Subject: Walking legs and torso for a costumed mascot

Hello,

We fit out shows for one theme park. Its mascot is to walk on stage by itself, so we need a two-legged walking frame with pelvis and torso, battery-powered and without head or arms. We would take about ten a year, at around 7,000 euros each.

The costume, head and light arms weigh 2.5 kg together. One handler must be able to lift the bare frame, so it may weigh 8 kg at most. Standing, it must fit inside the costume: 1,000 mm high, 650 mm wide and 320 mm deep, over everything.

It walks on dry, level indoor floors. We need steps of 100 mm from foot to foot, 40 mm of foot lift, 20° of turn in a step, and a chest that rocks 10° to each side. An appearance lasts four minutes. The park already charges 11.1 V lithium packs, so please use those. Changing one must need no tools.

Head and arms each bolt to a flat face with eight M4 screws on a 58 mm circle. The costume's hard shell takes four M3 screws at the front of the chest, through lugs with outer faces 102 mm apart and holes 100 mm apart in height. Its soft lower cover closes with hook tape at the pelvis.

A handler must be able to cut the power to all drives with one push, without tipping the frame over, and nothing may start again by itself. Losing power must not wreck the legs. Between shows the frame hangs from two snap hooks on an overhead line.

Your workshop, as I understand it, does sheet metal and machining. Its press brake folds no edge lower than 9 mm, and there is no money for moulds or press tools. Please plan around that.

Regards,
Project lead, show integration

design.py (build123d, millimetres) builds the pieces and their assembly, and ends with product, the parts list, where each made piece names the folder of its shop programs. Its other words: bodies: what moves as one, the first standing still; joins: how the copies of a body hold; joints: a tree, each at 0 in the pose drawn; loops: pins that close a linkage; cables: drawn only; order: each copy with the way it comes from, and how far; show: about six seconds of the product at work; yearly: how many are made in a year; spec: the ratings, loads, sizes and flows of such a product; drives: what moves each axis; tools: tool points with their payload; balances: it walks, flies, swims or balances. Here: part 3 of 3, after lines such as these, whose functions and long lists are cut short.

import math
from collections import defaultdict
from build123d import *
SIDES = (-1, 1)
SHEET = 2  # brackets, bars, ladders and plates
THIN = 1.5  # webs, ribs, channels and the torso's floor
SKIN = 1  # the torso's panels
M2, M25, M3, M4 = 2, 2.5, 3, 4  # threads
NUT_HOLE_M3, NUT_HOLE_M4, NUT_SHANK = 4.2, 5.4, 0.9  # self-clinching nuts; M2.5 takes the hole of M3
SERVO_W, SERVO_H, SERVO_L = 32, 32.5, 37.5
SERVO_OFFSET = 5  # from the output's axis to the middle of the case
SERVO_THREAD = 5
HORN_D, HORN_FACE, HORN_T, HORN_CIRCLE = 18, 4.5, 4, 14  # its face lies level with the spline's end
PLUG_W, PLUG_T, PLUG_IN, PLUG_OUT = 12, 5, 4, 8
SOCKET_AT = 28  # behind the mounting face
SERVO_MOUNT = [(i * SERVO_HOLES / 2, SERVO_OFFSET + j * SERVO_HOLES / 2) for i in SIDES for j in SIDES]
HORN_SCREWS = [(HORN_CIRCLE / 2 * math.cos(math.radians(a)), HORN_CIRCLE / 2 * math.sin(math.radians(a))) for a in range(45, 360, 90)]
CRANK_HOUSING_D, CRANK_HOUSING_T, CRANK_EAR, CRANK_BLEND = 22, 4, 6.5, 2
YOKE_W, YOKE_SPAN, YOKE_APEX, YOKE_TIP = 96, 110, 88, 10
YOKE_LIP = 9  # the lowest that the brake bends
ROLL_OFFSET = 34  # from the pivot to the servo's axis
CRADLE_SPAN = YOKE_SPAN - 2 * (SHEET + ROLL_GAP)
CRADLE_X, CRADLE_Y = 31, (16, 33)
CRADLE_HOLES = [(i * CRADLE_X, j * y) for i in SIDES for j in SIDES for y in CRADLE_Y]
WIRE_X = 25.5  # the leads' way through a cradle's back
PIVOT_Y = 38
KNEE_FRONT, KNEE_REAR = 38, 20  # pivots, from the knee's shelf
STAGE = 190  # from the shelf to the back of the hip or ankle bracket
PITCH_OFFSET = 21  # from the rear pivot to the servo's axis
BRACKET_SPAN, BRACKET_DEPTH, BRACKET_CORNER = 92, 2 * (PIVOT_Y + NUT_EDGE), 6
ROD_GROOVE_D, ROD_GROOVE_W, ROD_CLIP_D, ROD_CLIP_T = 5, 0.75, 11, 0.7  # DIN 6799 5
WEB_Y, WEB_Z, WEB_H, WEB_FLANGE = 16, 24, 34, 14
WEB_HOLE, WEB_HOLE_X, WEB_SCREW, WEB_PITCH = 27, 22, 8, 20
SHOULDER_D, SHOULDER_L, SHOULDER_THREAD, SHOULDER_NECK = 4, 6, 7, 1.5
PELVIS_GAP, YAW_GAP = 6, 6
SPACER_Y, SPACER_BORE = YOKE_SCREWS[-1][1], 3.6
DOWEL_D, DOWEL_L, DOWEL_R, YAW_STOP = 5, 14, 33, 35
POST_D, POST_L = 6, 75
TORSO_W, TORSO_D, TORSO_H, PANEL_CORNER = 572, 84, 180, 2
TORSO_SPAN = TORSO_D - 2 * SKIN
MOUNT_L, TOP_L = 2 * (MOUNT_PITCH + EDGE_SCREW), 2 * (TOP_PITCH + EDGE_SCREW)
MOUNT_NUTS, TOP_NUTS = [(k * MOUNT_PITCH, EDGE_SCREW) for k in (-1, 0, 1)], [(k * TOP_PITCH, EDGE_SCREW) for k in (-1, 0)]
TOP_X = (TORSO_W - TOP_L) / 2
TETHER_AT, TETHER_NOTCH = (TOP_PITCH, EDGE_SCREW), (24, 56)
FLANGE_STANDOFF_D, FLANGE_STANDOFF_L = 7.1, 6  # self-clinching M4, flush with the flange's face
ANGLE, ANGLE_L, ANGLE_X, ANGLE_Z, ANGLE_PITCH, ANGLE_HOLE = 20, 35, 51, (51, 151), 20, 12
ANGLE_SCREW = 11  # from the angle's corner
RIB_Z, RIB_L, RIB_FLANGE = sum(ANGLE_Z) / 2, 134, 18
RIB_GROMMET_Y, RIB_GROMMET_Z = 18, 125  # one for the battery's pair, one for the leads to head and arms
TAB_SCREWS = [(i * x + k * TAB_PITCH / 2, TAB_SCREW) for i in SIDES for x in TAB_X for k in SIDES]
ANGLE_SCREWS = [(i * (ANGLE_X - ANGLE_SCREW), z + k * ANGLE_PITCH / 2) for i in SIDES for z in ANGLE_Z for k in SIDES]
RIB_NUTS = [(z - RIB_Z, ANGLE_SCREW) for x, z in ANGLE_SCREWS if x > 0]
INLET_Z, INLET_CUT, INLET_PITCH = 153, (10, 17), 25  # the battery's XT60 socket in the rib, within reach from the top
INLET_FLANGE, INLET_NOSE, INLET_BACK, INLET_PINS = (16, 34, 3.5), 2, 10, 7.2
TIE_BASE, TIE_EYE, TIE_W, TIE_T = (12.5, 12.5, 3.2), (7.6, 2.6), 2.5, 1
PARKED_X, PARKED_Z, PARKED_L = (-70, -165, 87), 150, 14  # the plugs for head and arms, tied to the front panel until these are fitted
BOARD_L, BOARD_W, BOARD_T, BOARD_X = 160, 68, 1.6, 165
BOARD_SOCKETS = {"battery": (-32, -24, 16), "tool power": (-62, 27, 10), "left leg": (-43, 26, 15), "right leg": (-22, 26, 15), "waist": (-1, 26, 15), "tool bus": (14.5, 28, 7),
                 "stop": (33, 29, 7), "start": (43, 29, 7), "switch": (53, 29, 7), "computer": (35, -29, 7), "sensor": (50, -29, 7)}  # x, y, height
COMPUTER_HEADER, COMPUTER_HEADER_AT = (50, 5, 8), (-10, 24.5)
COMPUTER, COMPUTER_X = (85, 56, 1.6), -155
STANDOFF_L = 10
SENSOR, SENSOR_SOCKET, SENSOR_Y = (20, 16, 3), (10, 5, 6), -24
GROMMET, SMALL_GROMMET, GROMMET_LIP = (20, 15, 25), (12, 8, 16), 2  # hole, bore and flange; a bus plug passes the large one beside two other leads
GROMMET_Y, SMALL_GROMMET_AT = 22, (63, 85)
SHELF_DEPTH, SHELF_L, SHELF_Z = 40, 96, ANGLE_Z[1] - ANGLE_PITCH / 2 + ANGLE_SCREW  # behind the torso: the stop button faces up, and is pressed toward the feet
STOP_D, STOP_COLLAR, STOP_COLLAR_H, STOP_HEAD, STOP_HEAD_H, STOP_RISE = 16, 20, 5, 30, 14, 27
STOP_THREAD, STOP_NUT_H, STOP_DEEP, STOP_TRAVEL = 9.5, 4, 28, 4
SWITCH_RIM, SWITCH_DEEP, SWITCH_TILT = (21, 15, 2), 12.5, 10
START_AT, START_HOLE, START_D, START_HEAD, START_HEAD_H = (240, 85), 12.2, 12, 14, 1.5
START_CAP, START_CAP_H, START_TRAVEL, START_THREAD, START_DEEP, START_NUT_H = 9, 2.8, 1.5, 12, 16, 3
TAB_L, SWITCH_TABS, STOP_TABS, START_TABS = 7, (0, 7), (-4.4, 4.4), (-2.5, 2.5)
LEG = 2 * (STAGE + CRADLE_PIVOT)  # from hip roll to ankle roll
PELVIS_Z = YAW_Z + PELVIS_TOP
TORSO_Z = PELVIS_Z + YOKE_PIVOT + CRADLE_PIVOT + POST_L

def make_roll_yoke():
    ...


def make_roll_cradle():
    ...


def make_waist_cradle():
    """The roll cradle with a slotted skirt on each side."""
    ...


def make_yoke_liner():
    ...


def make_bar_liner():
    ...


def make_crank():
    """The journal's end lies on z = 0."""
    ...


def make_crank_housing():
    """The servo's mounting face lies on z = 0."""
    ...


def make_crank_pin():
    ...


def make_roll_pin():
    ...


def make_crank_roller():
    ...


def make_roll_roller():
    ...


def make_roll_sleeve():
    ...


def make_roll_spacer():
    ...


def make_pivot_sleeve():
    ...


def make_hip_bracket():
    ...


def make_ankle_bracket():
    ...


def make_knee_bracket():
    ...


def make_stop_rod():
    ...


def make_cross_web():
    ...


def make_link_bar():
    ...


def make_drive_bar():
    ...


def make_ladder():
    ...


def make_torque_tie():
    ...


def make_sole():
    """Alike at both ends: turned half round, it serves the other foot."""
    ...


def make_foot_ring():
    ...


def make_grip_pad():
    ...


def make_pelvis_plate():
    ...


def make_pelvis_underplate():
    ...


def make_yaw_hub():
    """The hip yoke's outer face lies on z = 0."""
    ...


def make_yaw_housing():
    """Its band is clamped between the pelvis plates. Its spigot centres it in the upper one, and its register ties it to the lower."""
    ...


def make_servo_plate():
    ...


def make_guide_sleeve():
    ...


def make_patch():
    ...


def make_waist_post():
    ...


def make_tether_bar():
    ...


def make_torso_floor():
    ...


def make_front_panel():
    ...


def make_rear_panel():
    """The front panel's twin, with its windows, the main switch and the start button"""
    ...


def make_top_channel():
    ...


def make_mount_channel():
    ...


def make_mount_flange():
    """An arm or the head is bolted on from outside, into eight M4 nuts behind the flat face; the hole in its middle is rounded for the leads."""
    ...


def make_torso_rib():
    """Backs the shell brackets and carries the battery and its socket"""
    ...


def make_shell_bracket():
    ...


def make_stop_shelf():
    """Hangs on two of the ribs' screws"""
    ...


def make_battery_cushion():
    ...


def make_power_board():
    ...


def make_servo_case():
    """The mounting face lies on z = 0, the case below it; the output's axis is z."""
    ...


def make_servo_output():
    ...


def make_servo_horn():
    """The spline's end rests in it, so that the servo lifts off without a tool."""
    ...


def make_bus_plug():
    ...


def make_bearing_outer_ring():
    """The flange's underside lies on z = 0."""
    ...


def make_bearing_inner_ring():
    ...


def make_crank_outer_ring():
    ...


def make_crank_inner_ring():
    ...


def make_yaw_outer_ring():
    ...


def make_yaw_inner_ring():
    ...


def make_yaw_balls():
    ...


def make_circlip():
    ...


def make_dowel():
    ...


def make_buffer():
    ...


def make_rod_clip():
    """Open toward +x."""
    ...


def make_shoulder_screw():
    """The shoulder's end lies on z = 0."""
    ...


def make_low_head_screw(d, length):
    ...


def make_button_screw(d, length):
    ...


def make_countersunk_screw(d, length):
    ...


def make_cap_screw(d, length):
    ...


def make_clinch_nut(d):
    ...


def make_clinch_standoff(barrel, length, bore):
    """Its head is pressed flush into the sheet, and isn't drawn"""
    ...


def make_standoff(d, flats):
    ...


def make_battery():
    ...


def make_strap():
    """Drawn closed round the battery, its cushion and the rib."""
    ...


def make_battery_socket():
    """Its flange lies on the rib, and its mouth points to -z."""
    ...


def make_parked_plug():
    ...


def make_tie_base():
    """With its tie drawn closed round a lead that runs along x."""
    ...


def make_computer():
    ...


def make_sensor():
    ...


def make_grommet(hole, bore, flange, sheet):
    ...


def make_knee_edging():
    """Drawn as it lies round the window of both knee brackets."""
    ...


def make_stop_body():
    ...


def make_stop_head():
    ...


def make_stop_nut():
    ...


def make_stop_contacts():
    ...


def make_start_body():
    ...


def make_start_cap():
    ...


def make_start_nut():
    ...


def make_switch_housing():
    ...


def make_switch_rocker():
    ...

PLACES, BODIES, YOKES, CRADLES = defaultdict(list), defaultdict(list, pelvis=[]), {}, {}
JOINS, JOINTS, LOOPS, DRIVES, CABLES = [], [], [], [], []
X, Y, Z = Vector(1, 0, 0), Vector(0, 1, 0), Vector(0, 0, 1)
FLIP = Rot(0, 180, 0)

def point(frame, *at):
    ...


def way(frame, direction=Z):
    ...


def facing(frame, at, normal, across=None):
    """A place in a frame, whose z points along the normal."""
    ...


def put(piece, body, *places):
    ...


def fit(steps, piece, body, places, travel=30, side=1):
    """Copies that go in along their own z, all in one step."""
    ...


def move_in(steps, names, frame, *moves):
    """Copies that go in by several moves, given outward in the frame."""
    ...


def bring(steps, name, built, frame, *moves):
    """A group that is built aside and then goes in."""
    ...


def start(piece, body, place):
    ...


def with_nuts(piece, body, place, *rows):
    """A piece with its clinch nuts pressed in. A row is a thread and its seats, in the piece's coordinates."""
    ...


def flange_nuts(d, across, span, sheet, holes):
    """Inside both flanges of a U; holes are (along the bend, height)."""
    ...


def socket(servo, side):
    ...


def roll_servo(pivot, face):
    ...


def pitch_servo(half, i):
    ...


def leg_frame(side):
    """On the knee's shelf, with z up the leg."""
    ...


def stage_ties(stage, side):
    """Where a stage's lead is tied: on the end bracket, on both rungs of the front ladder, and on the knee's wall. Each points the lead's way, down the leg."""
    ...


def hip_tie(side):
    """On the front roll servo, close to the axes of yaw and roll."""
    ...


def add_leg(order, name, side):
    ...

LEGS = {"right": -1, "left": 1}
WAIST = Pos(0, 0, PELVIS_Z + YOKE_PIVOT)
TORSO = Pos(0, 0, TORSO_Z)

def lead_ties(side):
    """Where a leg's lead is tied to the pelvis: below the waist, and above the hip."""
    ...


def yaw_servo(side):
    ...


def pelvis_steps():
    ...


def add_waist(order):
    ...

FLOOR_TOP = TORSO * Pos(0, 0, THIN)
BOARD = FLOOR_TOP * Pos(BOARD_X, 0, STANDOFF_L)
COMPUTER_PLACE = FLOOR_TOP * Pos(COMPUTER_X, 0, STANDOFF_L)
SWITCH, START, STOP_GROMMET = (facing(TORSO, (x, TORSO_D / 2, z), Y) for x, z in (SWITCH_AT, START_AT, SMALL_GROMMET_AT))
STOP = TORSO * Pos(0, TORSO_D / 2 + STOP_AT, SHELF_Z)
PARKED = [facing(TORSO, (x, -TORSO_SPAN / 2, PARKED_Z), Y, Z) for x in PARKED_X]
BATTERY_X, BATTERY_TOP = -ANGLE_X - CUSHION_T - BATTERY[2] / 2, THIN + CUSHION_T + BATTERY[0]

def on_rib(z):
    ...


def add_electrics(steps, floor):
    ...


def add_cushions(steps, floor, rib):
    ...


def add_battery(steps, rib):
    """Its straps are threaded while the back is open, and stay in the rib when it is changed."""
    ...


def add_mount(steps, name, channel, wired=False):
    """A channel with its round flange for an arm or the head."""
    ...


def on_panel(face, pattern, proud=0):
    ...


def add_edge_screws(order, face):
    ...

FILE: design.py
def add_top(order, name, side):
    channel = TORSO * Pos(side * TOP_X, 0, TORSO_H) * Rot(0, 0, 90 - 90 * side) * FLIP
    built = with_nuts("Top channel", "torso", channel, *flange_nuts(M3, Y, TORSO_SPAN, THIN, TOP_NUTS))
    fit(built, "Tether bar", "torso", [facing(channel, (TETHER_AT[0], -TORSO_SPAN / 2, TETHER_AT[1]), Y)], TORSO_D)
    bring(order, f"{name} top", built, TORSO, Z * 30)


def add_front(order):
    front = start("Front panel", "torso", facing(TORSO, (0, -TORSO_SPAN / 2, 0), -Y))
    ties = fit(front, "Tie base", "torso", PARKED)
    plugs = put("Parked plug", "torso", *[tie * Pos(0, 0, TIE_BASE[2] + TIE_EYE[1] / 2) for tie in PARKED])
    move_in(front, plugs, TORSO, Z * 20)
    JOINS.extend(join for tie, plug in zip(ties, plugs) for join in ([tie, front[0]["put"][0], "glue"], [tie, plug, "tie"]))
    bring(order, "front", front, TORSO, Y * -30)
    fit(order, "Short panel screw", "torso", on_panel(-1, TAB_SCREWS))


def add_ribs(order):
    """Gives the rib that carries the battery."""
    ribs = {name: with_nuts("Torso rib", "torso", facing(TORSO, (i * ANGLE_X, 0, RIB_Z), X * -i, Z), *flange_nuts(M4, Y, TORSO_SPAN, THIN, RIB_NUTS)) for name, i in LEGS.items()}
    fit(ribs["right"], "Battery socket", "torso", [on_rib(INLET_Z) * Pos(0, 0, -THIN) * FLIP])
    fit(ribs["right"], "Web screw", "torso", [on_rib(INLET_Z) * Pos(0, j * INLET_PITCH / 2, 0) for j in SIDES])
    fit(ribs["left"], "Thin grommet", "torso", [facing(TORSO, (ANGLE_X, j * RIB_GROMMET_Y, RIB_GROMMET_Z), X) for j in SIDES], 15)
    for name, rib in ribs.items():
        bring(order, f"{name} rib", rib, TORSO, Y * 100)
    move_in(order, put("Shell bracket", "torso", *[facing(TORSO, (i * ANGLE_X, -TORSO_D / 2, z), Z * i, X * -i) for i in SIDES for z in ANGLE_Z]), TORSO, Y * -30)
    fit(order, "Panel screw", "torso", on_panel(-1, ANGLE_SCREWS, SHEET))
    return ribs["right"][0]["put"][0]


def add_back(order):
    back = start("Rear panel", "torso", facing(TORSO, (0, TORSO_D / 2, 0), -Y))
    switch = put("Main switch housing", "torso", SWITCH) + put("Main switch rocker", "rocker", SWITCH)
    button = put("Start button body", "torso", START) + put("Start button cap", "start button", START)
    for unit in (switch, button):
        move_in(back, unit, SWITCH, Z * 40)
    fit(back, "Start button nut", "torso", [START * Pos(0, 0, SHEET - SKIN)], side=-1)
    fit(back, "Small grommet", "torso", [STOP_GROMMET])
    JOINS.append([switch[0], back[0]["put"][0], "snap"])
    JOINTS.append({"name": "main switch", "type": "hinge", "on": "torso", "moves": "rocker", "at": point(SWITCH, 0, 0, 1), "axis": way(SWITCH, Y), "range": [0, 2 * SWITCH_TILT], "holds_by": switch})
    JOINTS.append({"name": "start button", "type": "slide", "on": "torso", "moves": "start button", "at": point(START, 0, 0, START_HEAD_H), "axis": way(START, -Z), "range": [0, START_TRAVEL], "holds_by": button})
    bring(order, "back", back, TORSO, Y * 60)
    under_shelf = [(x, z) for x, z in ANGLE_SCREWS if z == SHELF_Z - ANGLE_SCREW]
    fit(order, "Short panel screw", "torso", on_panel(1, TAB_SCREWS + [place for place in ANGLE_SCREWS if place not in under_shelf]))
    add_edge_screws(order, 1)

    shelf = start("Stop shelf", "torso", facing(TORSO, (0, TORSO_D / 2, SHELF_Z), -X, Y))
    stop = put("Stop button body", "torso", STOP) + put("Stop button head", "stop button", STOP)
    move_in(shelf, stop, STOP, Z * 40)
    fit(shelf, "Stop button nut", "torso", [STOP * Pos(0, 0, -SHEET)], side=-1)
    fit(shelf, "Stop button contacts", "torso", [STOP], side=-1)
    JOINTS.append({"name": "stop button", "type": "slide", "on": "torso", "moves": "stop button", "at": point(STOP, 0, 0, STOP_RISE), "axis": way(STOP, -Z), "range": [0, STOP_TRAVEL], "holds_by": stop})
    bring(order, "shelf", shelf, TORSO, Y * 30)
    fit(order, "Panel screw", "torso", on_panel(1, under_shelf, SHEET))


def add_torso(order):
    floor = with_nuts("Torso floor", "torso", TORSO, *flange_nuts(M4, Y, TORSO_SPAN, THIN, TAB_SCREWS))
    fit(floor, "Thin grommet", "torso", [FLOOR_TOP * Pos(0, GROMMET_Y, 0)], 15)
    bring(order, "torso floor", floor, TORSO, Z * 30)
    fit(order, "Plate screw", "torso", [FLOOR_TOP * Pos(x, y, 0) for x, y in CRADLE_HOLES], 40)
    add_electrics(order, floor[0]["put"][0])
    add_front(order)
    battery_rib = add_ribs(order)
    add_cushions(order, floor[0]["put"][0], battery_rib)
    add_battery(order, battery_rib)
    add_mount(order, "neck", TORSO * Pos(0, 0, TORSO_H) * FLIP, wired=True)
    for name, i in LEGS.items():
        add_mount(order, f"{name} shoulder", facing(TORSO, (i * TORSO_W / 2, 0, MOUNT_L / 2), X * -i, Z))
        add_top(order, name, i)
    add_edge_screws(order, -1)
    add_back(order)


# ---------------------------------------------------------------- wiring

# The cores of a lead: place across it, diameter, colour
BUS = ((-2.5, 2.4, "black"), (0, 2.4, "red"), (2, 1.2, "white"))
TRUNK = (*BUS[:2], (2.5, 2.4, "white"))  # all three cores are 1.5 mm2, as the Mega-Fit's terminals need
BATTERY_PAIR = ((-INLET_PINS / 2, 3.6, "red"), (INLET_PINS / 2, 3.6, "black"))
PAIR, THIN_PAIR = (((-1.25, d, "black"), (1.25, d, "red")) for d in (2, 1.6))
SHEATHED = ((0, 3, "black"),)
LEAD_PITCH = 2.6  # between leads that run together


def via(body, frame, at, heading, across=None):
    """A point on a lead's way. Where across is left out, the lead keeps its lie."""
    return body, Vector(point(frame, *at)), Vector(way(frame, Vector(heading).normalized())), across and Vector(way(frame, across))


def at_plug(body, servo, toward, leaving):
    """The back of the servo's plug that faces that way."""
    plug = max((socket(servo, side) for side in SIDES), key=lambda place: Vector(way(place)).dot(toward))
    return via(body, plug, (0, 0, PLUG_OUT), Z if leaving else -Z, X)

def at_board(name, aside=0, arriving=False):
    x, y, height = BOARD_SOCKETS[name]
    return via("torso", BOARD, (x + aside, y, BOARD_T + height), *((-Z, Y) if arriving else (Z, X)))


def at_tie(body, tie):
    return via(body, tie, (0, 0, TIE_BASE[2] + TIE_EYE[1] / 2), X, Y)


def lead(cores, *stations):
    lies, lie, before = [], stations[0][3], stations[0][2]
    for _, _, heading, across in stations:
        if (middle := before + heading).length > 0.1:
            lie -= middle * (2 * lie.dot(middle) / middle.dot(middle))
        if across:
            lie = across if across.dot(lie) >= 0 else -across
        lies.append(lie)
        before = heading
    for offset, d, colour in cores:
        CABLES.append({"d": d, "finish": f"{colour} rubber",
                       "through": [[body, [round(v, 2) for v in at + lie * offset], list(heading)] for (body, at, heading, _), lie in zip(stations, lies)]})


def trunk(name, k):
    """From the board along the floor, out through the grommet, round the posts and down through the waist cradle's."""
    x, y, _ = BOARD_SOCKETS[name]
    step, on = k * LEAD_PITCH, lambda *place: via("torso", TORSO, *place)
    return [at_board(name), on((BOARD_X + x - 20 - 5 * k, y - 8, 50 + 5 * k), -X, Y), on((ANGLE_X, GROMMET_Y - 3, 22 + step), -X, Y), on((18, GROMMET_Y, 22 + step), -X, Y),
            on((-step, GROMMET_Y, 4), -Z, Y), on((-step, GROMMET_Y, -3), -Z, Y), on((-CRADLE_X, 2, -20 + step), (-1, -0.2, -0.3)), on((-66 - step, 0, -41), -Z),
            on((-46, 0, -57 - step), (1, 0, -0.2)), on((-WIRE_X - step, 0, -POST_L + 1), -Z, Y), on((-WIRE_X - step, 0, -POST_L - 3), -Z, Y)]


def wire_pelvis(name, side):
    """A leg's branch passes through its yaw servo. Gives the way on to the hip."""
    on = lambda x, y, z, heading: via("pelvis", Pos(0, 0, PELVIS_Z), (side * x, y, z), (side * heading[0], *heading[1:]))
    servo, ties = yaw_servo(side), [at_tie("pelvis", tie) for tie in lead_ties(side)]
    slack = via("torso", WAIST, (-8, 15, 10), (0.1, 0.2, -1)) if side < 0 else via("torso", WAIST, (-8, 22, 16), (1, 0.3, -0.9))
    lead(TRUNK, *trunk(f"{name} leg", -(side > 0)), slack, ties[0], on(YOKE_W / 2, 18, YOKE_LIP + 2.5, (1, 0.2, 0.2)), on(84, 36, 13, (1, 0.5, 0.2)), on(122, 48, 29, (1, -0.2, 0.4)), at_plug("pelvis", servo, Y, False))
    return [at_plug("pelvis", servo, -Y, True), on(133, -40, 22, (-0.5, 0, -1)), on(119, -37, 13, (-1, 0.3, -0.2)), on(100, -14, 8, (-0.1, 1, -0.2)), ties[1],
            on(96, 36, 5, (-0.4, 1, -0.1)), on(70, 50, -14, (-0.6, -0.1, -1)), on(58, 10, -36, (0.6, -0.8, -0.3))]


def wire_leg(name, side):
    """Between two ties on different links a lead hangs free. All other runs lie still on one link."""
    hip, knee, ankle, upper = f"{name} hip", f"{name} knee", f"{name} ankle", leg_frame(side)
    lower, on = upper * FLIP, lambda body, *place: via(body, upper, *place)
    front, rear = (roll_servo(upper * Pos(0, 0, LEG / 2) * FLIP, face) for face in SIDES)
    plug_z, plug_y = LEG / 2 - ROLL_OFFSET + SERVO_OFFSET, CRADLE_SPAN / 2 - SHEET - CRANK_HOUSING_T - SOCKET_AT
    knee_x, knee_z = BRACKET_SPAN / 2 - SHEET - CRANK_HOUSING_T - SOCKET_AT, KNEE_REAR + PITCH_OFFSET + SERVO_OFFSET
    loop_x = SERVO_W / 2 + PLUG_OUT + plug_y
    thigh, shank = ([at_tie(body, tie) for body, tie in zip((end, *2 * [f"{name} {stage} front link"], knee), stage_ties(stage, side))] for stage, end in (("thigh", hip), ("shank", ankle)))

    lead(BUS, *wire_pelvis(name, side), at_tie(hip, hip_tie(side)), on(hip, (side * loop_x, -22, plug_z + 17), (side * 0.4, 0.4, -1)), at_plug(hip, front, X * side, False))
    lead(BUS, at_plug(hip, front, X * -side, True), on(hip, (-side * loop_x, 0, plug_z), Y), at_plug(hip, rear, X * -side, False))
    lead(BUS, at_plug(hip, rear, X * side, True), on(hip, (side * 42, 2 * plug_y, plug_z), Y), on(hip, (side * 31, 36, STAGE + 15), (-side, 0, -0.4)), on(hip, (side * 20, 23, STAGE + 9), (side * 0.1, -1, -0.1)),
         on(hip, (side * WIRE_X, -1, STAGE + 2), (side * 0.1, -0.5, -1)), on(hip, (side * WEB_HOLE_X, -WEB_Y, STAGE - WEB_Z + 2), -Y), *thigh, at_plug(knee, pitch_servo(upper, -1), -Y, False))
    for half in (upper, lower):
        lead(BUS, at_plug(knee, pitch_servo(half, -1), Y, True), via(knee, half, (0, PIVOT_Y + SERVO_W / 2 + PLUG_OUT + knee_x, knee_z), X), at_plug(knee, pitch_servo(half, 1), Y, False))
    lead(BUS, at_plug(knee, pitch_servo(upper, 1), -Y, True), on(knee, (knee_x, -5, 26), -Z), on(knee, (knee_x, -4, 0), -Z), on(knee, (knee_x, -5, -26), -Z), at_plug(knee, pitch_servo(lower, -1), -Y, False))
    lead(BUS, at_plug(knee, pitch_servo(lower, 1), -Y, True), *reversed(shank), on(ankle, (-WEB_HOLE_X, -WEB_Y, WEB_Z - 2 - STAGE), Y),
         on(ankle, (-WIRE_X, 1, -STAGE - 1), (0, 0.3, -1)), on(ankle, (-8, 16, -STAGE - 16), X), on(ankle, (26, 12, -plug_z), (1, -0.2, 0)), on(ankle, (loop_x + 1, 0, -plug_z), -Y),
         at_plug(ankle, roll_servo(upper * Pos(0, 0, -LEG / 2), -1), X, False))


def wire_torso():
    on = lambda *place: via("torso", TORSO, *place)
    lead(TRUNK, *trunk("waist", 1), via("torso", WAIST, (-10, 4, 27), X), via("torso", WAIST, (22, 13, 29), X, Z), via("torso", WAIST, (37, 0, 29), -Y), at_plug("torso", roll_servo(WAIST, -1), X, False))
    lead(BATTERY_PAIR, on((BATTERY_X - 3, -13, BATTERY_TOP), Z, Y), on((-88, -13, INLET_Z + 25), -X), on((-101, -10, INLET_Z + 12.5), (0, 0.3, -1)), on((-88, -4, INLET_Z), (1, 0.25, 0)), on((-ANGLE_X - INLET_NOSE, 0, INLET_Z), X, Y))
    lead(BATTERY_PAIR, on((THIN + INLET_BACK - ANGLE_X, 0, INLET_Z), X, Y), on((0, -13, 135), (1, -0.3, -0.6)), on((ANGLE_X, -RIB_GROMMET_Y, RIB_GROMMET_Z), X, Y), at_board("battery", arriving=True))

    to_tab = lambda frame, tab, deep: via("torso", frame, (tab, 0, -deep - TAB_L), Z, X)
    for (pin, d, _), stop, switch, button in zip(THIN_PAIR, STOP_TABS, SWITCH_TABS, START_TABS):
        lead([(0, d, "red")], at_board("switch", pin), on((228 + 3 * pin, 2, 100), (0.1, 0, 1)), to_tab(SWITCH, switch, SWITCH_DEEP))
        lead([(0, d, "red")], at_board("start", pin), on((228 + 2 * pin, 6, 68), (0.4, 0, 1)), to_tab(START, button, START_DEEP))
        lead([(0, d, "red")], at_board("stop", pin), on((110, 14 + pin, 76), (-1, 0, 0.2)), *(via("torso", STOP_GROMMET, (-pin, 0, z), Z) for z in (-5, 4)), on((30, 63, 92 + pin), (-1, 0, 0.2)), to_tab(STOP, -stop, STOP_DEEP))

    # The computer's and the sensor's leads run along the floor's front
    along_floor = lambda y, z: [on((BOARD_X, y, z + 20), -X, Z), on((BOARD_X - BOARD_L / 2, y, z + 18), (-1, 0, -0.3), Z), on((ANGLE_X, y, z), -X, Z)]
    for k in SIDES:
        lead(THIN_PAIR, at_board("computer", 2.5 * k), *along_floor(-33, 27 + 2.5 * k), on((-85, -30, 27 + 2.5 * k), (-1, 0.2, 0), Z), on((-125, 8, 44 + 2.5 * k), (-1, 1, 0)),
             via("torso", COMPUTER_PLACE * Pos(*COMPUTER_HEADER_AT), (15 - 5 * k, 0, COMPUTER[2] + COMPUTER_HEADER[2]), -Z, X))
    lead(SHEATHED, at_board("sensor"), *along_floor(-29.5, 30), on((16, SENSOR_Y - 1, 28), -X), on((0, SENSOR_Y, THIN + SENSOR[2] + SENSOR_SOCKET[2]), -Z))

    # The leads for head and arms leave by the neck, and their plugs are parked behind the front panel
    above = lambda x, y, z, heading: on((x, y, TORSO_H + z), heading)
    to_neck = lambda x, y, lane: [on((ANGLE_X + 25, RIB_GROMMET_Y + lane, RIB_GROMMET_Z - 12), (-1, 0, 0.8), Y), on((ANGLE_X, RIB_GROMMET_Y + lane, RIB_GROMMET_Z), -X, Y),
                                  on((x, y, TORSO_H - 8), Z, Y), on((x, y, TORSO_H + 9), Z, Y)]
    parked = [via("torso", tie, (PARKED_L / 2, 0, TIE_BASE[2] + TIE_EYE[1] / 2), -X, Y) for tie in PARKED]
    lead(PAIR, at_board("tool power", -4), *to_neck(-3, 2, -4.2), above(-26, -10, 32, (-1, -0.5, 0.4)), above(-58, -27, 36, (-1, -0.4, -0.3)), above(-71, -34, 16, -Z), parked[0])
    lead([(-offset, d, colour) for offset, d, colour in PAIR], at_board("tool power", 4), *to_neck(0, -3, 0.6), above(-12, -14, 20, (-1, -1, -0.1)), above(-57, -37, 4, (-1, -0.1, -0.1)), above(-107, -37, 3, -X), above(-152, -36, 4, (-1, 0, -0.2)), parked[1])
    lead(SHEATHED, at_board("tool bus"), *to_neck(3.5, 1, 4.8), above(20, -3, 23, (1, -0.3, 0)), above(47, -14, 18, (1, -0.5, -0.3)), above(82, -34, 2, (0.6, -0.3, -1)), parked[2])


ORDER = pelvis_steps()
for leg in LEGS.items():
    add_leg(ORDER, *leg)
add_waist(ORDER)
add_torso(ORDER)
wire_torso()
for leg in LEGS.items():
    wire_leg(*leg)


def copies(name, piece):
    return [place * piece for place in PLACES[name]]


if __name__ == "__main__":
    assembly = Compound(children=[
        *copies("Pelvis plate", make_pelvis_plate()),  # Pelvis plate
        *copies("Pelvis underplate", make_pelvis_underplate()),  # Pelvis underplate
        *copies("Yaw hub", make_yaw_hub()),  # Yaw hub
        *copies("Yaw housing", make_yaw_housing()),  # Yaw housing
        *copies("Servo plate", make_servo_plate()),  # Servo plate
        *copies("Guide sleeve", make_guide_sleeve()),  # Guide sleeve
        *copies("Patch", make_patch()),  # Patch
        *copies("Roll yoke", make_roll_yoke()),  # Roll yoke
        *copies("Roll cradle", make_roll_cradle()),  # Roll cradle
        *copies("Waist cradle", make_waist_cradle()),  # Waist cradle
        *copies("Yoke liner", make_yoke_liner()),  # Yoke liner
        *copies("Bar liner", make_bar_liner()),  # Bar liner
        *copies("Crank", make_crank()),  # Crank
        *copies("Crank housing", make_crank_housing()),  # Crank housing
        *copies("Crank pin", make_crank_pin()),  # Crank pin
        *copies("Crank roller", make_crank_roller()),  # Crank roller
        *copies("Roll pin", make_roll_pin()),  # Roll pin
        *copies("Roll roller", make_roll_roller()),  # Roll roller
        *copies("Roll sleeve", make_roll_sleeve()),  # Roll sleeve
        *copies("Roll spacer", make_roll_spacer()),  # Roll spacer
        *copies("Pivot sleeve", make_pivot_sleeve()),  # Pivot sleeve
        *copies("Hip bracket", make_hip_bracket()),  # Hip bracket
        *copies("Knee bracket", make_knee_bracket()),  # Knee bracket
        *copies("Ankle bracket", make_ankle_bracket()),  # Ankle bracket
        *copies("Cross web", make_cross_web()),  # Cross web
        *copies("Stop rod", make_stop_rod()),  # Stop rod
        *copies("Link bar", make_link_bar()),  # Link bar
        *copies("Drive bar", make_drive_bar()),  # Drive bar
        *copies("Ladder", make_ladder()),  # Ladder
        *copies("Torque tie", make_torque_tie()),  # Torque tie
        *copies("Sole", make_sole()),  # Sole
        *copies("Foot ring", make_foot_ring()),  # Foot ring
        *copies("Grip pad", make_grip_pad()),  # Grip pad
        *copies("Waist post", make_waist_post()),  # Waist post
        *copies("Torso floor", make_torso_floor()),  # Torso floor
        *copies("Front panel", make_front_panel()),  # Front panel
        *copies("Rear panel", make_rear_panel()),  # Rear panel
        *copies("Torso rib", make_torso_rib()),  # Torso rib
        *copies("Top channel", make_top_channel()),  # Top channel
        *copies("Tether bar", make_tether_bar()),  # Tether bar
        *copies("Mount channel", make_mount_channel()),  # Mount channel
        *copies("Mount flange", make_mount_flange()),  # Mount flange
        *copies("Shell bracket", make_shell_bracket()),  # Shell bracket
        *copies("Stop shelf", make_stop_shelf()),  # Stop shelf
        *copies("Battery cushion", make_battery_cushion()),  # Battery cushion
        *copies("Power board", make_power_board()),  # Power board
        *copies("Servo case", make_servo_case()),  # Servo case
        *copies("Servo output", make_servo_output()),  # Servo output
        *copies("Servo horn", make_servo_horn()),  # Servo horn
        *copies("Bus plug", make_bus_plug()),  # Bus plug
        *copies("Bearing outer ring", make_bearing_outer_ring()),  # Bearing outer ring
        *copies("Bearing inner ring", make_bearing_inner_ring()),  # Bearing inner ring
        *copies("Crank outer ring", make_crank_outer_ring()),  # Crank outer ring
        *copies("Crank inner ring", make_crank_inner_ring()),  # Crank inner ring
        *copies("Yaw outer ring", make_yaw_outer_ring()),  # Yaw outer ring
        *copies("Yaw inner ring", make_yaw_inner_ring()),  # Yaw inner ring
        *copies("Yaw balls", make_yaw_balls()),  # Yaw balls
        *copies("Yaw circlip", make_circlip()),  # Yaw circlip
        *copies("Yaw dowel", make_dowel()),  # Yaw dowel
        *copies("Buffer", make_buffer()),  # Buffer
        *copies("Rod clip", make_rod_clip()),  # Rod clip
        *copies("Battery", make_battery()),  # Battery
        *copies("Battery strap", make_strap()),  # Battery strap
        *copies("Battery socket", make_battery_socket()),  # Battery socket
        *copies("Parked plug", make_parked_plug()),  # Parked plug
        *copies("Computer", make_computer()),  # Computer
        *copies("Inertial sensor", make_sensor()),  # Inertial sensor
        *copies("Grommet", make_grommet(*GROMMET, SHEET)),  # Grommet
        *copies("Thin grommet", make_grommet(*GROMMET, THIN)),  # Thin grommet
        *copies("Small grommet", make_grommet(*SMALL_GROMMET, SKIN)),  # Small grommet
        *copies("Knee edging", make_knee_edging()),  # Knee edging
        *copies("Tie base", make_tie_base()),  # Tie base
        *copies("Stop button body", make_stop_body()),  # Stop button body
        *copies("Stop button head", make_stop_head()),  # Stop button head
        *copies("Stop button nut", make_stop_nut()),  # Stop button nut
        *copies("Stop button contacts", make_stop_contacts()),  # Stop button contacts
        *copies("Start button body", make_start_body()),  # Start button body
        *copies("Start button cap", make_start_cap()),  # Start button cap
        *copies("Start button nut", make_start_nut()),  # Start button nut
        *copies("Main switch housing", make_switch_housing()),  # Main switch housing
        *copies("Main switch rocker", make_switch_rocker()),  # Main switch rocker
        *copies("Pelvis spacer", make_clinch_standoff(NUT_HOLE_M4, SHEET + PELVIS_GAP, SPACER_BORE)),  # Pelvis spacer
        *copies("Short spacer", make_clinch_standoff(FLANGE_STANDOFF_D, FLANGE_STANDOFF_L, M4)),  # Short spacer
        *copies("Board standoff", make_standoff(M3, 5.5)),  # Board standoff
        *copies("Computer standoff", make_standoff(M25, 5)),  # Computer standoff
        *copies("Clinch nut M4", make_clinch_nut(M4)),  # Clinch nut M4
        *copies("Clinch nut M3", make_clinch_nut(M3)),  # Clinch nut M3
        *copies("Clinch nut M2.5", make_clinch_nut(M25)),  # Clinch nut M2.5
        *copies("Pivot screw", make_button_screw(M4, 14)),  # Pivot screw
        *copies("Roll pivot screw", make_button_screw(M4, 16)),  # Roll pivot screw
        *copies("Pin screw", make_button_screw(M3, 8)),  # Pin screw
        *copies("Roll pin screw", make_button_screw(M3, 10)),  # Roll pin screw
        *copies("Housing screw", make_low_head_screw(M3, 10)),  # Housing screw
        *copies("Panel screw", make_button_screw(M4, 8)),  # Panel screw
        *copies("Short panel screw", make_button_screw(M4, 6)),  # Short panel screw
        *copies("Ladder screw", make_button_screw(M3, 6)),  # Ladder screw
        *copies("Tie screw", make_shoulder_screw()),  # Tie screw
        *copies("Edge screw", make_button_screw(M3, 5)),  # Edge screw
        *copies("Tether screw", make_button_screw(M3, 8)),  # Tether screw
        *copies("Web screw", make_button_screw(M3, 5)),  # Web screw
        *copies("Block screw", make_button_screw(M3, 6)),  # Block screw
        *copies("Servo screw", make_button_screw(M3, 6)),  # Servo screw
        *copies("Plate screw", make_button_screw(M3, 8)),  # Plate screw
        *copies("Guide screw", make_button_screw(M3, 12)),  # Guide screw
        *copies("Pelvis screw", make_button_screw(M3, 12)),  # Pelvis screw
        *copies("Waist screw", make_button_screw(M3, 14)),  # Waist screw
        *copies("Computer screw", make_button_screw(M25, 6)),  # Computer screw
        *copies("Sole screw", make_countersunk_screw(M25, 6)),  # Sole screw
        *copies("Horn screw", make_cap_screw(M2, 6)),  # Horn screw
    ])


def made(name, material, finish="aluminium"):
    return {name: {"folder": name.lower().replace(" ", "_"), "material": material, "finish": finish}}


def bought(name, what, material, finish, grams, **more):
    return {name: {"bought": what, "material": material, "finish": finish, "grams": grams, **more}}


def tapped(d, pitch, places, z0, z1):
    return [{"male": False, "d": d, "pitch": pitch, "from": [x, y, z0], "to": [x, y, z1]} for x, y in places]


BENT = ("Roll yoke", "Roll cradle", "Waist cradle", "Hip bracket", "Knee bracket", "Ankle bracket", "Cross web", "Ladder", "Torso floor", "Front panel", "Rear panel", "Torso rib", "Top channel", "Mount channel")
CUT = ("Pelvis plate", "Pelvis underplate", "Yaw hub", "Yaw housing", "Crank housing", "Servo plate", "Link bar", "Drive bar", "Torque tie", "Sole", "Waist post", "Mount flange")
SERVO = "serial bus servo 43 x 32 x 32.5 with 25T spline, 12 V, 7.9 N m, 280 deg, limited to 2 A"
BEARING = "flanged ball bearing F686ZZ 6 x 13 x 5"
CRANK_BEARING = "double-row angular contact ball bearing 3800-2Z 10 x 19 x 7"
YAW_BEARING = "thin section bearing 25 x 41 x 8, four-point, 2.9 kN"
STOP_BUTTON = "latching emergency stop switch for a 16 mm hole, mushroom head, 1 NC, 3 A"
START_BUTTON = "panel push button 12 mm, momentary, flush, 2 A"
MAIN_SWITCH = "rectangular rocker switch 21 x 15, cut-out 19.2 x 13, 1-pole, 10 A"
# All screws go in with thread locker. Those in aluminium sheet have a steel clinch nut.
SCREWS = {"Pivot screw": "ISO7380 M4x14", "Roll pivot screw": "ISO7380 M4x16", "Pin screw": "ISO7380 M3x8", "Roll pin screw": "ISO7380 M3x10",
          "Panel screw": "ISO7380 M4x8", "Short panel screw": "ISO7380 M4x6", "Web screw": "ISO7380 M3x5",
          "Servo screw": "ISO7380 M3x6", "Plate screw": "ISO7380 M3x8", "Guide screw": "ISO7380 M3x12", "Pelvis screw": "ISO7380 M3x12", "Waist screw": "ISO7380 M3x14",
          "Computer screw": "ISO7380 M2.5x6", "Sole screw": "ISO10642 M2.5x6", "Horn screw": "ISO4762 M2x6"}
BLACK_SCREWS = {"Ladder screw": "ISO7380 M3x6", "Block screw": "ISO7380 M3x6", "Edge screw": "ISO7380 M3x5", "Tether screw": "ISO7380 M3x8"}
PIECES = [
    *(made(name, "aluminium 5052-H32") for name in BENT),
    *(made(name, "aluminium 6061-T6") for name in CUT),
    *(made(name, "aluminium 6063-T6") for name in ("Shell bracket", "Stop shelf")),
    *(made(name, "aluminium 7075-T6") for name in ("Pivot sleeve", "Roll sleeve", "Roll spacer", "Stop rod", "Tether bar")),
    *(made(name, "alloy steel 42CrMo4", "nickel") for name in ("Guide sleeve", "Crank pin", "Roll pin", "Crank")),  # thin walls and the pin's seat bear the screws' full clamping force
    *(made(name, "bearing steel 100Cr6", "steel") for name in ("Crank roller", "Roll roller")),
    *(made(name, "tool steel O1", "steel") for name in ("Yoke liner", "Bar liner")),
    made("Foot ring", "felt", "#0b7a55 felt"),
    made("Patch", "fabric", "black fabric"),
    made("Grip pad", "rubber", "black rubber"),
    made("Battery cushion", "foam", "black foam"),
    made("Power board", "FR4", "green plastic"),
    bought("Servo case", SERVO, "aluminium", "black paint", 76, threads=tapped(M3, 0.5, SERVO_MOUNT, 0, -SERVO_THREAD)),
    bought("Servo output", SERVO, "steel", "steel", 7),
    bought("Servo horn", "round aluminium horn 18 for a 25T spline, with four M2", "aluminium", "aluminium", 2.5, threads=tapped(M2, 0.4, HORN_SCREWS, 0, -HORN_T)),
    bought("Bus plug", "keyed bus plug MR30, 3 poles, 15 A, 30 A peak, with a cap that grips its lead", "pa66", "white plastic", 0.6),
    bought("Bearing outer ring", BEARING, "bearing steel", "steel", 2),
    bought("Bearing inner ring", BEARING, "bearing steel", "steel", 1),
    bought("Crank outer ring", CRANK_BEARING, "bearing steel", "steel", 4.8),
    bought("Crank inner ring", CRANK_BEARING, "bearing steel", "steel", 3.2),
    bought("Yaw outer ring", YAW_BEARING, "bearing steel", "steel", 17.4),
    bought("Yaw inner ring", YAW_BEARING, "bearing steel", "steel", 13.6),
    bought("Yaw balls", YAW_BEARING, "steel balls in a brass cage", "brass", 4.5),
    bought("Yaw circlip", "shaft circlip DIN 471 25 x 1.2, groove 23.9 x 1.3", "spring steel", "blackened steel", 1.8, flexible=True),
    {"Yaw dowel": {"bought": f"ISO2338 {DOWEL_D}x{DOWEL_L}", "finish": "steel"}},
    bought("Buffer", "polyurethane elastomer spring ISO 10069, 16 x 6.5 x 12, 90 Shore A", "TPU", "light grey rubber", 2.4),
    {"Rod clip": {"bought": f"DIN6799 {ROD_GROOVE_D}", "finish": "stainless steel"}},
    bought("Battery", "lithium polymer battery pack 11.1 V 3.3 Ah 25 C, with its own protection board and thermistor, XT60 lead and balance lead", "lithium polymer", "#1c3f8f plastic", 265),
    bought("Battery socket", "panel socket XT60E-M, 2 poles, 60 A, with two M3 nuts", "pa66", "yellow plastic", 7, threads=tapped(M3, 0.5, [(0, j * INLET_PITCH / 2) for j in SIDES], 0, INLET_FLANGE[2])),
    bought("Parked plug", "keyed wire-to-wire plug, 2 poles, shrouded, 5 A", "pa66", "white plastic", 0.3),
    bought("Battery strap", "hook-and-loop strap 10 x 200", "nylon webbing", "black fabric", 1, flexible=True),
    bought("Computer", "single-board computer 85 x 56 with radio, 5 V 4 W", "FR4", "green plastic", 45),
    bought("Inertial sensor", "inertial sensor module, 6 axes, I2C, 5 V 0.02 W, on foam tape", "FR4", "blue plastic", 3),
    bought("Grommet", "rubber grommet for a 20 mm hole, 20 x 15, 2 mm panel", "rubber", "black rubber", 1.99, flexible=True),
    bought("Thin grommet", "rubber grommet for a 20 mm hole, 20 x 15, 1.5 mm panel", "rubber", "black rubber", 1.9, flexible=True),
    bought("Knee edging", "rubber U edging for a 4 mm panel, 135 long", "rubber", "black rubber", 2, flexible=True),
    bought("Small grommet", "rubber grommet for a 12 mm hole, 12 x 8, 1 mm panel", "rubber", "black rubber", 0.87, flexible=True),
    bought("Tie base", "self-adhesive tie base 12.5 x 12.5, with a tie 2.5 wide", "pa66", "light grey plastic", 0.6),
    bought("Stop button body", STOP_BUTTON, "pa6", "black plastic", 5, threads=[{"male": True, "d": STOP_D, "pitch": 1, "from": [0, 0, -STOP_THREAD], "to": [0, 0, -0.5]}]),
    bought("Stop button head", STOP_BUTTON, "pa6", "red plastic", 6),
    bought("Stop button nut", STOP_BUTTON, "pa6", "grey plastic", 1.5, threads=tapped(STOP_D, 1, [(0, 0)], -STOP_NUT_H, 0)),
    bought("Stop button contacts", STOP_BUTTON, "pa6", "grey plastic", 5),
    bought("Start button body", START_BUTTON, "stainless steel 304", "stainless steel", 5, threads=[{"male": True, "d": START_D, "pitch": 0.75, "from": [0, 0, -START_THREAD], "to": [0, 0, 0]}]),
    bought("Start button cap", START_BUTTON, "stainless steel 304", "stainless steel", 0.8),
    bought("Start button nut", START_BUTTON, "brass", "nickel", 1.1, threads=tapped(START_D, 0.75, [(0, 0)], -SHEET, -SHEET - START_NUT_H)),
    bought("Main switch housing", MAIN_SWITCH, "pa66", "black plastic", 3),
    bought("Main switch rocker", MAIN_SWITCH, "pa66", "black plastic", 1),
    bought("Pelvis spacer", "unthreaded self-clinching spacer, bore 3.6, barrel 5.4, 8 long, steel", "steel", "zinc steel", 0.88),
    {"Short spacer": {"bought": f"STANDOFF M4x{FLANGE_STANDOFF_L}", "finish": "zinc steel"}},
    bought("Board standoff", "hexagon standoff M3 x 10, female-female, 5.5 across flats, brass", "brass", "brass", 1.76, threads=tapped(M3, 0.5, [(0, 0)], 0, STANDOFF_L)),
    bought("Computer standoff", "hexagon standoff M2.5 x 10, female-female, 5 across flats, brass", "brass", "brass", 1.52, threads=tapped(M25, 0.45, [(0, 0)], 0, STANDOFF_L)),
    bought("Tie screw", "shoulder screw 4 x 6, M3, 12.9", "alloy steel 12.9", "blackened steel", 1.7, threads=[{"male": True, "d": M3, "pitch": 0.5, "from": [0, 0, -SHOULDER_NECK], "to": [0, 0, -SHOULDER_THREAD]}]),
    bought("Housing screw", "socket screw M3 x 10 with a small extra-low head 5 x 1.3", "alloy steel 10.9", "zinc steel", 0.7, threads=[{"male": True, "d": M3, "pitch": 0.5, "from": [0, 0, 0], "to": [0, 0, -10]}]),
    {f"Clinch nut M{d}": {"bought": f"CLINCH M{d}", "finish": "zinc steel"} for d in (M25, M3, M4)},
    {name: {"bought": size, "finish": "blackened steel"} for name, size in BLACK_SCREWS.items()},
    {name: {"bought": size, "finish": "stainless steel"} for name, size in SCREWS.items()},
]


def stance(seconds, right, left, sway=0, yaw=(0, 0)):
    move = {"waist roll": 0.75 * sway}
    for name, (thigh, shank), turn in zip(LEGS, (right, left), yaw):
        move |= {f"{name} thigh": thigh, f"{name} shank": shank, f"{name} hip roll": sway, f"{name} ankle roll": -sway, f"{name} hip yaw": turn}
    return {"move": move, "seconds": seconds}


STRAIGHT, BENT_KNEE, LIFTED, AHEAD, BEHIND = (0, 0), (25, 25), (44, 44), (35, 5), (5, 35)
SWAY, TURN = 16, 18  # the sway brings the weight 20 inside the standing foot's pads
SHOW = [stance(0.7, BENT_KNEE, BENT_KNEE, SWAY), stance(0.5, LIFTED, BENT_KNEE, SWAY, (-TURN, TURN / 2)), stance(0.6, AHEAD, BEHIND, SWAY),
        stance(1, AHEAD, BEHIND, -SWAY), stance(0.6, BENT_KNEE, LIFTED, -SWAY, (-TURN / 2, TURN)), stance(0.6, BEHIND, AHEAD, -SWAY),
        stance(1, BEHIND, AHEAD, SWAY), stance(0.6, LIFTED, BENT_KNEE, SWAY), stance(0.4, BENT_KNEE, BENT_KNEE, SWAY), stance(0.8, STRAIGHT, STRAIGHT)]

product = {
    "name": "Biped walking frame",
    "yearly": 10,
    "pieces": {name: entry for piece in PIECES for name, entry in piece.items()},
    "bodies": dict(BODIES),
    "joins": JOINS,
    "joints": JOINTS,
    "loops": LOOPS,
    "drives": DRIVES,
    "balances": True,  # there are no brakes: without power the legs fold onto their buffers and it can fall, so it is parked and tried out hanging by the two tether bars
    "tools": [{"on": "Mount flange-1", "at": [0, 0, round(TORSO_Z + TORSO_H, 1)], "payload_kg": 2.5}],
    # Battery rail, 11.1 V, 38 A peak: the pack, behind its own protection board, plugs into the XT60 socket in the rib; a fixed pair leads on to J1 of the power board.
    #   The controller reads this rail's voltage, and crouches before the pack cuts out. The pack is charged outside, on its balance lead.
    # Two servo rails, 11.1 V, each behind a 30 A relay and a suppressor. Each servo has its driver and its potentiometer inside, and draws 2 A at most.
    #   K1, 19 A peak: left leg (fuse F1 15 A, socket J2), and head and arms (F5 5 A, 3 A in all on two pairs from J9; their bus on a screened lead from J10).
    #   K2, 18 A peak: right leg (F2 15 A, J3) and waist (F3 5 A, J4, 2 A peak).
    #   A leg draws 10 A at rated torque and 16 A peak, on two cores of 1.5 mm2 and the signal core, chained through hip yaw, both hip roll servos,
    #   both thigh servos, both shank servos and ankle roll.
    # Logic rail, 11.1 V, 1 A: from the battery rail through F4 3 A and the main switch, on a pair from J5.
    # Both coils are fed through the stop button, on a pair from J6, and hold themselves from K2's rail. After a stop they stay off, whatever the controller does,
    #   until the start button, on a pair from J11, is pressed. The controller can drop them too, and reads both rails back, to find a welded contact.
    # 5 V rail, 2 A, from converter U1: motion controller A1, bus buffer U2, the computer (supply and serial pairs from J7) and the inertial sensor (four cores from J8).
    # Leads end in keyed plugs on the board and in push-on sleeves on the switches; only the servos' plugs and the parked ones are drawn
    "cables": CABLES,
    "order": ORDER,  # the leads are plugged in as each block is built, and have no steps of their own
    "show": SHOW,
    "spec": {"grams": 6300, "volts": 11.1},
}
